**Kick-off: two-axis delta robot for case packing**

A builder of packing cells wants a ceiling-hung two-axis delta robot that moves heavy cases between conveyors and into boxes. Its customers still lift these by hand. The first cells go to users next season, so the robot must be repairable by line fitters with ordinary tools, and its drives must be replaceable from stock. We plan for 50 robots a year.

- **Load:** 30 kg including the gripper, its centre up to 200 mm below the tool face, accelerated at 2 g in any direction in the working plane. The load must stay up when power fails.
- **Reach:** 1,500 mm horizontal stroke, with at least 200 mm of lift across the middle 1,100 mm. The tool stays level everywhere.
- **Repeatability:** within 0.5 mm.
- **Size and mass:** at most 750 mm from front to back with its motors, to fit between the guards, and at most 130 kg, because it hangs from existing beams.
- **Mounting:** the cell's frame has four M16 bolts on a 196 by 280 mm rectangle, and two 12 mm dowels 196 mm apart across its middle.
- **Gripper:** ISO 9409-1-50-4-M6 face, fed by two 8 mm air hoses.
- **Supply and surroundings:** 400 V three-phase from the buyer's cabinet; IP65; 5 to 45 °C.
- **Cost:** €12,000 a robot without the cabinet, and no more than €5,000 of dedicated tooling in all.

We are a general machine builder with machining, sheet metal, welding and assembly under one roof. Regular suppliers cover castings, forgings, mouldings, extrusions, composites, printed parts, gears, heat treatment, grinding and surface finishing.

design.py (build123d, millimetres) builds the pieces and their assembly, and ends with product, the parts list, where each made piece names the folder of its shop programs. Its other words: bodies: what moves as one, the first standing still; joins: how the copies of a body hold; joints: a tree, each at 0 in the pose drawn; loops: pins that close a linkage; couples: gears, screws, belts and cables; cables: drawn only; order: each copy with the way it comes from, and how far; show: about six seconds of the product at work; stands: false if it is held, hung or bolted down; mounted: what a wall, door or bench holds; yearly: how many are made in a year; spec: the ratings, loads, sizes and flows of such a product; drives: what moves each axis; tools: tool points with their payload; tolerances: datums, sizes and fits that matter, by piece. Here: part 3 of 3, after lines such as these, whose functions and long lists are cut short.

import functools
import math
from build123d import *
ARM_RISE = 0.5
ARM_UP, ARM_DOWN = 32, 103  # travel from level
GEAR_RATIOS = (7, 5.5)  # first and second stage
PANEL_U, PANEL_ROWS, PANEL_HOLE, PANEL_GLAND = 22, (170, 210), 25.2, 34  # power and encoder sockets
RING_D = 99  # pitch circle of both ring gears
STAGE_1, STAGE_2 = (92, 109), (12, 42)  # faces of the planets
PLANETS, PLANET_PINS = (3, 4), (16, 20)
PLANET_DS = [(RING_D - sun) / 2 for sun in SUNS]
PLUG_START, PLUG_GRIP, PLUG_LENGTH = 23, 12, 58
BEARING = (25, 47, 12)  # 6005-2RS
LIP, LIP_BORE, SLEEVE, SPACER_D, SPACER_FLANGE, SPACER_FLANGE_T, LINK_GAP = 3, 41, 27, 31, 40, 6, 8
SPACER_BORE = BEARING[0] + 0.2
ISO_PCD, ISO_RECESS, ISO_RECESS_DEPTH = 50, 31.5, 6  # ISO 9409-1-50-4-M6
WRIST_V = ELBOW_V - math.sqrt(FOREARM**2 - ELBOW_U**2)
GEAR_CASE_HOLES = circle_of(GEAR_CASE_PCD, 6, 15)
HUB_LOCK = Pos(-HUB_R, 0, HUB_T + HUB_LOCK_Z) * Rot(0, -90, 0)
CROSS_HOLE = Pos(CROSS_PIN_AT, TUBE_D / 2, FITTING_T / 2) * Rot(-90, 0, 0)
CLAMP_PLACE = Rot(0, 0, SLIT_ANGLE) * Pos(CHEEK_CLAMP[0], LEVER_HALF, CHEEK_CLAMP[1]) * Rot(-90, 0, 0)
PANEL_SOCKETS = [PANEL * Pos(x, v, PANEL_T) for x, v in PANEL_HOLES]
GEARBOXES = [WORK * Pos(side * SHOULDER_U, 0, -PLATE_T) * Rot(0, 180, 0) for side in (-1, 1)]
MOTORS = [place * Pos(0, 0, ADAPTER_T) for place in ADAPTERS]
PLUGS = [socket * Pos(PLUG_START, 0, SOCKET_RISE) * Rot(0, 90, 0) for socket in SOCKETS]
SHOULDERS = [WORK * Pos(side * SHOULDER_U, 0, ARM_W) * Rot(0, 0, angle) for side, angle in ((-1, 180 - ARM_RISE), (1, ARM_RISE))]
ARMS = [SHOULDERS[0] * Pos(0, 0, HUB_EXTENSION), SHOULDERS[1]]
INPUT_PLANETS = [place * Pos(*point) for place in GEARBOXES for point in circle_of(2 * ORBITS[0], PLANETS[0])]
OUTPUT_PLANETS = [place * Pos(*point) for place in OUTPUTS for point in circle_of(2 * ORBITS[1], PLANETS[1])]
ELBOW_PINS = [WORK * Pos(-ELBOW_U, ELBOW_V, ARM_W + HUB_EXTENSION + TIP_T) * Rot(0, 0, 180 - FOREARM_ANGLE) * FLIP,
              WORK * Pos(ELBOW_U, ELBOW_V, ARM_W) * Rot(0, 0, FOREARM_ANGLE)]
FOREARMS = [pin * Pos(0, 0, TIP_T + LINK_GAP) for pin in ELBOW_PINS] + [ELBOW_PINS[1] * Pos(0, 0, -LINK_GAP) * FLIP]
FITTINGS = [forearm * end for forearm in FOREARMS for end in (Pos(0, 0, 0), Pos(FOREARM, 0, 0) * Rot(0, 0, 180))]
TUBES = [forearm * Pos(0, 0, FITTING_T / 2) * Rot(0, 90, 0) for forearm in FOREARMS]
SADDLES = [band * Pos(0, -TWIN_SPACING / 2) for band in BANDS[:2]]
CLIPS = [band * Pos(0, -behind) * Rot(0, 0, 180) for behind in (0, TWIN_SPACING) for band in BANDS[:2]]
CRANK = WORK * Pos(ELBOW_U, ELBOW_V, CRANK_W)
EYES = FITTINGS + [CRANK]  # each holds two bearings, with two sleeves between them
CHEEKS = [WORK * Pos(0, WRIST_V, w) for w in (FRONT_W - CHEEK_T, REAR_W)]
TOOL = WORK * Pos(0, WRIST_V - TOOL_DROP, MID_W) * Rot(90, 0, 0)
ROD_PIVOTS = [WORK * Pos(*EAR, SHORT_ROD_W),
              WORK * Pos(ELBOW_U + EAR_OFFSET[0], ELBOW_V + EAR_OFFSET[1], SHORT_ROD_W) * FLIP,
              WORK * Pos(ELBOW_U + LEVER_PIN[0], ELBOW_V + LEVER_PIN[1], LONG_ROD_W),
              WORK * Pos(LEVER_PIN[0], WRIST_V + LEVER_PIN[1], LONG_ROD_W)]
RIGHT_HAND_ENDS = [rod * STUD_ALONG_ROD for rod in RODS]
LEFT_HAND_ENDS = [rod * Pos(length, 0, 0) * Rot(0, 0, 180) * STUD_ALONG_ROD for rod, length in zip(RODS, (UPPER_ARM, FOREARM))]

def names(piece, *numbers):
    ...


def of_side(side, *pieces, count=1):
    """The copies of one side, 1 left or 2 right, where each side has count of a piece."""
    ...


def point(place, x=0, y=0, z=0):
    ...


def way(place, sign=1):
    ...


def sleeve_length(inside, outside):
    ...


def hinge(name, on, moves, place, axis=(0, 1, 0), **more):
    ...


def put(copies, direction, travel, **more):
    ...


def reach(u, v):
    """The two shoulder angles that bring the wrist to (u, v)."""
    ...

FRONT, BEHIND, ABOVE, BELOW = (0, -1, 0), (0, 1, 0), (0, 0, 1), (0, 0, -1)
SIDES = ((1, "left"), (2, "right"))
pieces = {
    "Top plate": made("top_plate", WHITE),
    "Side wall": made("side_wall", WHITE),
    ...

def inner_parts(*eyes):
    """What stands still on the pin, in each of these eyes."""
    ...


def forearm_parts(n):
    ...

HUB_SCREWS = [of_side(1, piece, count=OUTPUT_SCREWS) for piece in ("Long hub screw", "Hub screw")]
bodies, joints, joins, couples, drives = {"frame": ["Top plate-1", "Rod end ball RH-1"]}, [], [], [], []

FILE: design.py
for n, side in SIDES:
    axis, shoulder, gearbox = (0, -1, 0) if n == 1 else (0, 1, 0), f"A{n}", GEARBOXES[n - 1]
    elbow_pin_name = f"{side.title()} elbow pin-1"
    bodies[f"{side} arm"] = (
        of_side(n, "Upper arm", "Arm cover", "Hub dowel", "Hub cover", "Hub cover seal", "Hub cover screw", "Output flange", "Elbow spacer", "End washer", "End screw")
        + of_side(n, "Arm cover screw", count=8) + HUB_SCREWS[n - 1] + of_side(n, "Output bearing cone", "Output bearing nut", count=2)
        + [elbow_pin_name] + inner_parts(2 * n - 1))
    bodies[f"{side} forearm"] = forearm_parts(n)
    bodies[f"{side} rotor"] = of_side(n, "Motor rotor", "Input shaft", "Hub clamp screw", "Brake disc", "Encoder disc",
                                      "Input bearing inner ring", "Front bearing inner ring", "Rear bearing inner ring")
    bodies[f"{side} stage"] = of_side(n, "Stage carrier")
    joints += [hinge(shoulder, "frame", f"{side} arm", SHOULDERS[n - 1], axis, range=[ARM_RISE - ARM_UP, ARM_RISE + ARM_DOWN]),
               hinge(f"{side} elbow", f"{side} arm", f"{side} forearm", FOREARMS[n - 1], axis),
               hinge(f"{side} rotor", "frame", f"{side} rotor", MOTORS[n - 1], axis),
               hinge(f"{side} stage", "frame", f"{side} stage", gearbox * Pos(0, 0, STAGE_1[0]), axis)]
    couples += [{"follows": f"{side} rotor", "drive": f"{side} stage", "ratio": GEAR_RATIOS[0], "between": of_side(n, "Input shaft", "Stage carrier"), "unit": True},
                {"follows": f"{side} stage", "drive": shoulder, "ratio": GEAR_RATIOS[1], "between": of_side(n, "Stage carrier", "Output flange"), "unit": True}]
    for stage, (piece, places, carrier, drive) in enumerate((("Input planet", INPUT_PLANETS, f"{side} stage", f"{side} stage"),
                                                             ("Output planet", OUTPUT_PLANETS, f"{side} arm", shoulder))):
        for copy, place in zip(of_side(n, piece, count=PLANETS[stage]), places[(n - 1) * PLANETS[stage]:]):
            planet = copy.lower().replace("-", " ")
            bodies[planet] = [copy]
            joints.append(hinge(planet, carrier, planet, place * Pos(0, 0, (STAGE_1, STAGE_2)[stage][0]), axis))
            couples.append({"follows": planet, "drive": drive, "ratio": round(-RING_D / PLANET_DS[stage], 4), "between": [copy, of_side(n, "Input housing", "Gearbox housing")[stage]], "unit": True})
    # 9.55 N m through 38.5 to 1 at 93%; the peak is the gearbox's limit; full speed is 3465 rpm at the motor.
    drives.append({"joint": shoulder, "by": of_side(n, "Motor stator", "Motor rotor"), "rated": 340, "peak": 600, "speed": 540, "brake": True})
    joins += [[*of_side(n, "Input shaft", "Motor rotor"), "clamp"],
              [*of_side(n, "Arm cover", "Upper arm"), "glue"],
              [elbow_pin_name, f"Upper arm-{n}", "press"],
              *[[f"Band clamp-{band}", held, "clamp"] for band, tube in ((n, 2), (n + 2, 3)) for held in (f"Forearm tube-{tube}", f"Hose saddle-{n}", f"Hose clip-{band}")],
              *[[f"Rod insert {hand}-{n}", ("Short rod-1", "Long rod-1")[n - 1], "glue"] for hand in ("RH", "LH")]]

bodies["left arm"] += ["Hub extension-1", "Hub dowel-3"]
bodies["right arm"] += ["Crank spacer-1", "End washer-3", "End screw-3", *inner_parts(5, 7)]
bodies["right forearm"] += forearm_parts(3) + names("Hose saddle", 1, 2) + of_side(1, "Hose clip", "Band clamp", "Band lock", count=4)
bodies["crank"] = ["Bell crank-1", "Crank cap-1", *names("Cap screw", 1, 2), *names("Pivot bearing outer ring", 13, 14), "Outer sleeve-7",
                   "Rod end ball LH-1", "Rod end ball RH-2", *names("Rod spacer", 1, 2), *names("Rod bolt", 2, 3)]
bodies["carrier"] = ["Tool plate-1", "Lever cheek-1", "Rear cheek-1", "Wrist pin-1", *names("Wrist spacer", 1, 2), "Wrist bush-1", "End screw-4",
                     *names("Cheek clamp screw", 1, 2), *names("Cheek dowel", 1, 2), *names("Tool plate screw", 1, 2, 3, 4), *inner_parts(2, 4, 6),
                     "Rod end ball LH-2", "Rod spacer-3", "Rod bolt-4"]
for n, rod in enumerate(("Short rod", "Long rod"), 1):
    bodies[rod.lower()] = [f"{rod}-1", *of_side(n, "Rod insert RH", "Rod insert LH", "Lock nut RH", "Lock nut LH", "Rod end RH", "Rod end LH")]
joints += [hinge("crank", "right arm", "crank", CRANK),
           hinge("wrist", "right forearm", "carrier", FITTINGS[3]),
           hinge("short rod", "frame", "short rod", ROD_PIVOTS[0]),
           hinge("long rod", "crank", "long rod", ROD_PIVOTS[2])]
# The plate dowels and the right hub's need no join: they are shut in at both ends. Screws on the moving links go in with medium thread lock.
joins += [["Type plate-1", "Base plate-1", "glue"], *[[dowel, "Top plate-1", "press"] for dowel in names("Top dowel", 1, 2)],
          *[[dowel, "Hub extension-1", "press"] for dowel in names("Hub dowel", 1, 3)],
          ["Lever cheek-1", "Wrist pin-1", "clamp"], ["Rear cheek-1", "Wrist bush-1", "clamp"],
          ["Cheek dowel-1", "Lever cheek-1", "press"], ["Cheek dowel-2", "Rear cheek-1", "press"],
          ["Rod spacer-1", "Bell crank-1", "press"], ["Rod spacer-2", "Bell crank-1", "press"], ["Rod spacer-3", "Lever cheek-1", "press"],
          *[[outer, "Bell crank-1", "press"] for outer in names("Pivot bearing outer ring", 13, 14)]]
for n, fitting in enumerate(of_side(1, "Forearm fitting", count=len(FITTINGS)), 1):
    joins += [[fitting, f"Forearm tube-{(n + 1) // 2}", "glue"], [f"Cross pin-{n}", fitting, "press"],
              *[[outer, fitting, "press"] for outer in of_side(n, "Pivot bearing outer ring", count=2)]]


def bearing(number):
    return [f"Pivot bearing outer ring-{number}", f"Pivot bearing inner ring-{number}"]


def lead(plug, socket, d, finish):
    """From a motor's plug it turns forward, passes under the panel, and loops up between the side walls into its socket's gland."""
    (x0, y0, z0), (x, y, z) = point(plug, z=PLUG_LENGTH), point(socket, z=-PANEL_GLAND)
    path = [((x0, y0, z0), way(plug)), ((x, y0 - abs(x - x0), z0), FRONT), ((x, y, z0), FRONT), ((x, y - (z - z0) / 2, (z + z0) / 2), ABOVE), ((x, y, z), BEHIND)]
    return {"d": d, "finish": finish, "through": [["frame", [round(value, 1) for value in place], list(direction)] for place, direction in path]}


def drive_steps(n):
    gearbox = (of_side(n, "Gearbox housing", "Input housing", "Output shaft seal", "Output flange", "Stage carrier", "Input shaft", "Input bearing outer ring", "Input bearing inner ring")
               + of_side(n, "Output bearing cup", "Output bearing cone", "Output bearing nut", count=2) + of_side(n, "Input housing screw", count=len(GEAR_CASE_HOLES))
               + of_side(n, "Input planet", count=PLANETS[0]) + of_side(n, "Output planet", count=PLANETS[1]))
    motor = of_side(n, "Motor housing", "Motor stator", "Motor rotor", "Front bearing outer ring", "Front bearing inner ring", "Rear bearing outer ring",
                    "Rear bearing inner ring", "Holding brake", "Brake disc", "Encoder cover", "Encoder", "Encoder disc", "Encoder board") + names("Motor socket", n, n + 2)
    return [put(gearbox, BEHIND, 300), put(of_side(n, "Gearbox screw", count=4), BEHIND, 170),
            put(f"Motor adapter-{n}", BEHIND, 150), put(of_side(n, "Adapter screw", count=4), BEHIND, 60),
            put(motor, BEHIND, 150), put(of_side(n, "Motor screw", count=4), BEHIND, 250),
            # The clamp screw comes loose in its hub, and this step only tightens it
            put(f"Hub clamp screw-{n}", ABOVE, 100), put(f"Access plug seal-{n}", ABOVE, 20), put(f"Access plug-{n}", ABOVE, 40)]


def arm_steps(n, side):
    return [{"group": f"{side} upper arm", "steps": [
                {"put": [f"Upper arm-{n}"]}, put(f"Arm cover-{n}", BEHIND, 20), put(of_side(n, "Arm cover screw", count=8), BEHIND, 20),
                put(f"{side.title()} elbow pin-1", way(ELBOW_PINS[n - 1], -1), 200)]},
            put(f"Hub dowel-{n}", FRONT, 30), put(f"@{side} upper arm", FRONT, 80), put(HUB_SCREWS[n - 1], FRONT, 150),
            # The O-ring goes in greased.
            {"group": f"{side} hub cover", "steps": [{"put": [f"Hub cover-{n}"]}, put(f"Hub cover seal-{n}", BEHIND, 15)]},
            put(f"@{side} hub cover", FRONT, 35), put(f"Hub cover screw-{n}", way(ARMS[n - 1] * HUB_LOCK), 40), put(f"Elbow spacer-{n}", way(ELBOW_PINS[n - 1]), 140)]


def bearing_steps(n):
    mouth = way(EYES[n - 1])
    return [put(bearing(2 * n - 1), mouth, 70), put(f"Outer sleeve-{n}", mouth, 60), put(f"Inner sleeve-{n}", mouth, 60), put(bearing(2 * n), mouth, 30)]


def forearm_group(n, name):
    """The fittings go in dry and their cross pins clock them. The glue is then injected, and cures with the forearm on a jig,
    whose two ground posts, 850 apart, keep the bearing seats parallel and give all three forearms one length."""
    ends = (2 * n - 1, 2 * n)
    steps = [{"put": [f"Forearm tube-{n}"]}]
    for k, sign in zip(ends, (-1, 1)):
        steps += [put(f"Forearm fitting-{k}", way(TUBES[n - 1], sign), 110), put(f"Cross pin-{k}", way(FITTINGS[k - 1] * CROSS_HOLE), 70)]
    for k in ends:
        steps += [*bearing_steps(k), put(f"Circlip-{k}", way(FOREARMS[n - 1]), 20)]
    return {"group": name, "steps": steps}


def rod_group(n, rod):
    steps = [{"put": [f"{rod}-1"]}]
    for hand, end in (("RH", RIGHT_HAND_ENDS[n - 1]), ("LH", LEFT_HAND_ENDS[n - 1])):
        eye = f"{rod.lower()} end {hand}"
        steps += [put(f"Rod insert {hand}-{n}", way(end), 40),
                  {"group": eye, "steps": [{"put": of_side(n, f"Rod end {hand}", f"Rod end ball {hand}")}, put(f"Lock nut {hand}-{n}", way(end, -1), 30)]},
                  put(f"@{eye}", way(end), 30)]
    return {"group": rod.lower(), "steps": steps}


order = [
    # Cap screws, unless a step says otherwise, are tightened to 2.5 N m (M4), 9 (M6), 25 (M8), 48 (M10) and 70 (M12). The faces between gearbox and arm are degreased.
    {"put": ["Top plate-1"]}, put(names("Top dowel", 1, 2), BELOW, 40), put(names("Side wall", 1, 2), BELOW, 40), put("Column web-1", BELOW, 380),
    put(names("Web side screw", 1, 2), (-1, 0, 0), 60), put(names("Web side screw", 3, 4), (1, 0, 0), 60),
    put(names("Bonding washer", *range(1, 7)), ABOVE, 30), put(names("Top screw", *range(1, 7)), ABOVE, 50), put(names("Web top screw", 1, 2), ABOVE, 50),
    put(names("Plate dowel", 1, 2), FRONT, 40), put("Base plate-1", FRONT, 80),
    put(names("Bonding washer", *range(7, 13)), FRONT, 30), put(names("Plate screw", *range(1, 7)), FRONT, 60),
    # The stand-off's nut is tightened to 80 N m.
    put("Type plate-1", BEHIND, 20), put("Stand off-1", FRONT, 70), put("Stand off washer-1", BEHIND, 40), put("Stand off nut-1", BEHIND, 40),
    *drive_steps(1), *drive_steps(2),
    # Each lead comes finished and tested, with its socket's nut on it, and slips into the panel through its slot.
    {"group": "connectors", "steps": [
        {"put": ["Connector panel-1"]}, put(names("Power socket", 1, 2) + names("Encoder socket", 1, 2), BEHIND, 50), put(names("Socket nut", 1, 2, 3, 4), FRONT, 45),
        put("Earth stud-1", FRONT, 30), *[put(copy, BEHIND, 30) for copy in ("Earth lock washer-1", "Earth nut-1", "Earth washer-1", "Earth nut-2")]]},
    put("@connectors", BEHIND, 250), put(names("Panel screw", 1, 2, 3, 4), BEHIND, 40),
    *[put(copy, way(place), 30) for copy, place in zip(of_side(1, "Power plug", "Encoder plug", count=2), PLUGS)],
    {"group": "extension", "steps": [{"put": ["Hub extension-1"]}, put("Hub dowel-3", BEHIND, 30)]},
    put("@extension", FRONT, 40), *arm_steps(*SIDES[0]), *arm_steps(*SIDES[1]),
    # Each End screw, with thread lock, is tightened to 40 N m; the wrist pin is held meanwhile by a screw in its puller thread.
    forearm_group(2, "right forearm"), put("@right forearm", FRONT, 140), put("Crank spacer-1", FRONT, 80),
    {"group": "crank", "steps": [{"put": ["Bell crank-1"]}, *bearing_steps(7), put("Rod spacer-1", BEHIND, 20), put("Rod spacer-2", FRONT, 20)]},
    put("@crank", FRONT, 80), put("End washer-2", FRONT, 20), put("End screw-2", FRONT, 55), put("Crank cap-1", FRONT, 30), put(names("Cap screw", 1, 2), FRONT, 35),
    put("Wrist pin-1", FRONT, 260), put("Wrist spacer-1", BEHIND, 170),
    forearm_group(1, "left forearm"), put("@left forearm", BEHIND, 160), put("End washer-1", BEHIND, 20), put("End screw-1", BEHIND, 55), put("Wrist spacer-2", BEHIND, 100),
    forearm_group(3, "rear forearm"), put("@rear forearm", BEHIND, 100), put("End washer-3", BEHIND, 20), put("End screw-3", BEHIND, 55),
    put("Wrist bush-1", BEHIND, 40), put("End screw-4", BEHIND, 60),
    {"group": "lever", "steps": [{"put": ["Lever cheek-1"]}, put("Rod spacer-3", FRONT, 20)]},
    put("@lever", FRONT, 40), put("Rear cheek-1", BEHIND, 40), put(names("Cheek dowel", 1, 2), BELOW, 30),
    put("Tool plate-1", BELOW, 30), put(names("Tool plate screw", 1, 2, 3, 4), BELOW, 35), put(names("Cheek clamp screw", 1, 2), way(CHEEKS[0] * CLAMP_PLACE), 40),
    # The rod bolts are tightened to 35 N m. Each rod is turned to length until the tool face is level, and its nuts are then locked.
    rod_group(1, "Short rod"), put("@short rod", ABOVE, 60), put("Rod bolt-1", FRONT, 50), put("Rod bolt-2", BEHIND, 50),
    rod_group(2, "Long rod"), put("@long rod", FRONT, 40), put(names("Rod bolt", 3, 4), FRONT, 50),
    *[put(f"{piece}-{n}", way(place * Rot(0, 90, 0)), 40) for piece, places in (("Hose saddle", SADDLES), ("Hose clip", CLIPS)) for n, place in enumerate(places, 1)],
    {"put": names("Band clamp", 1, 2, 3, 4), "in_place": "wound"}, put(names("Band lock", 1, 2), FRONT, 20), put(names("Band lock", 3, 4), BEHIND, 20),
]

product = {
    "name": "Two-axis delta robot, 1500 mm, 30 kg",
    "yearly": 50,
    "pieces": pieces,
    "bodies": bodies,
    "joins": joins,
    "joints": joints,
    "loops": [{"between": ["left forearm", "carrier"], "at": point(FITTINGS[1]), "axis": [0, 1, 0]},
              {"between": ["short rod", "crank"], "at": point(ROD_PIVOTS[1]), "axis": [0, 1, 0]},
              {"between": ["long rod", "carrier"], "at": point(ROD_PIVOTS[3]), "axis": [0, 1, 0]}],
    "couples": couples,
    "drives": drives,
    "tools": [{"on": "Tool plate-1", "at": point(TOOL), "payload_kg": 30}],
    # The cabinet holds two servo drives, the controller and the stop circuit; its four cables plug into the connector panel.
    # Rails: 400 V three-phase from each drive, 6.3 A rated and 12 A peak; 24 V, 1 A for each brake; 10 V, 0.2 A for each encoder.
    # Motor A1 and its brake: drive 1 and its brake output, Power socket-1, 4 x 1.5 + 2 x 1 mm2 screened with earth, Power plug-1.
    # Motor A2 and its brake: drive 2 and its brake output, Power socket-2, the same lead, Power plug-2.
    # Encoders and winding sensors: the feedback input of each drive, Encoder socket-1 and -2, 5 x 2 x 0.25 mm2 screened, Encoder plug-1 and -2.
    # Emergency stop and guard doors: two channels to both drives' safe stop 1. The drives brake the tool on its path, then the brakes close and
    # safe torque off follows. Safely limited position and speed slow each arm ahead of the ends of its range; the robot has no buffers.
    # Earth: each motor by the earth core of its lead; the frame by a 6 mm2 lead from the cabinet to Earth stud-1, through the bare panel and its screws
    # into the side walls' bare threads, and on to the top plate and base plate by the bonding washers, whose teeth cut through the anodising.
    # Overload: each drive limits its current and trips on its motor's winding sensor; the cabinet holds the fuses.
    "cables": [lead(plug, socket, *cable) for plug, socket, cable in zip(PLUGS, PANEL_SOCKETS, 2 * [(12, "orange rubber")] + 2 * [(8, "green rubber")])],
    "order": order,
    "show": [{"move": reach(u, v), "seconds": seconds} for u, v, seconds in (
        (-550, -680, 0.6), (-550, -930, 0.4), (-550, -680, 0.4), (0, -620, 0.4), (550, -680, 0.4), (550, -930, 0.4), (550, -680, 0.4),
        (750, -620, 0.4), (0, -620, 0.5), (-750, -620, 0.5), (0, -680, 0.6), (0, -1200, 0.6), (0, WRIST_V, 0.6))],
    "tolerances": {"Inner sleeve": sleeve_length(SPACER_BORE, SPACER_D), "Outer sleeve": sleeve_length(LIP_BORE, BEARING[1])},
    "stands": False,
    "mounted": ["Top plate-1"],
    "spec": {"grams": 100000,
             "loads": [{"on": "Tool plate-1", "newtons": 900, "way": list(BELOW), "at": point(TOOL)},  # 30 kg lifted at 2 g
                       {"on": "Tool plate-1", "newtons": 600, "way": [1, 0, 0], "at": point(TOOL)}],  # and carried across at 2 g
             "mates": [["Tool plate-1", f"PCD {ISO_PCD}"]],
             "volts": 400, "watts": 6000, "ip": 65},
}
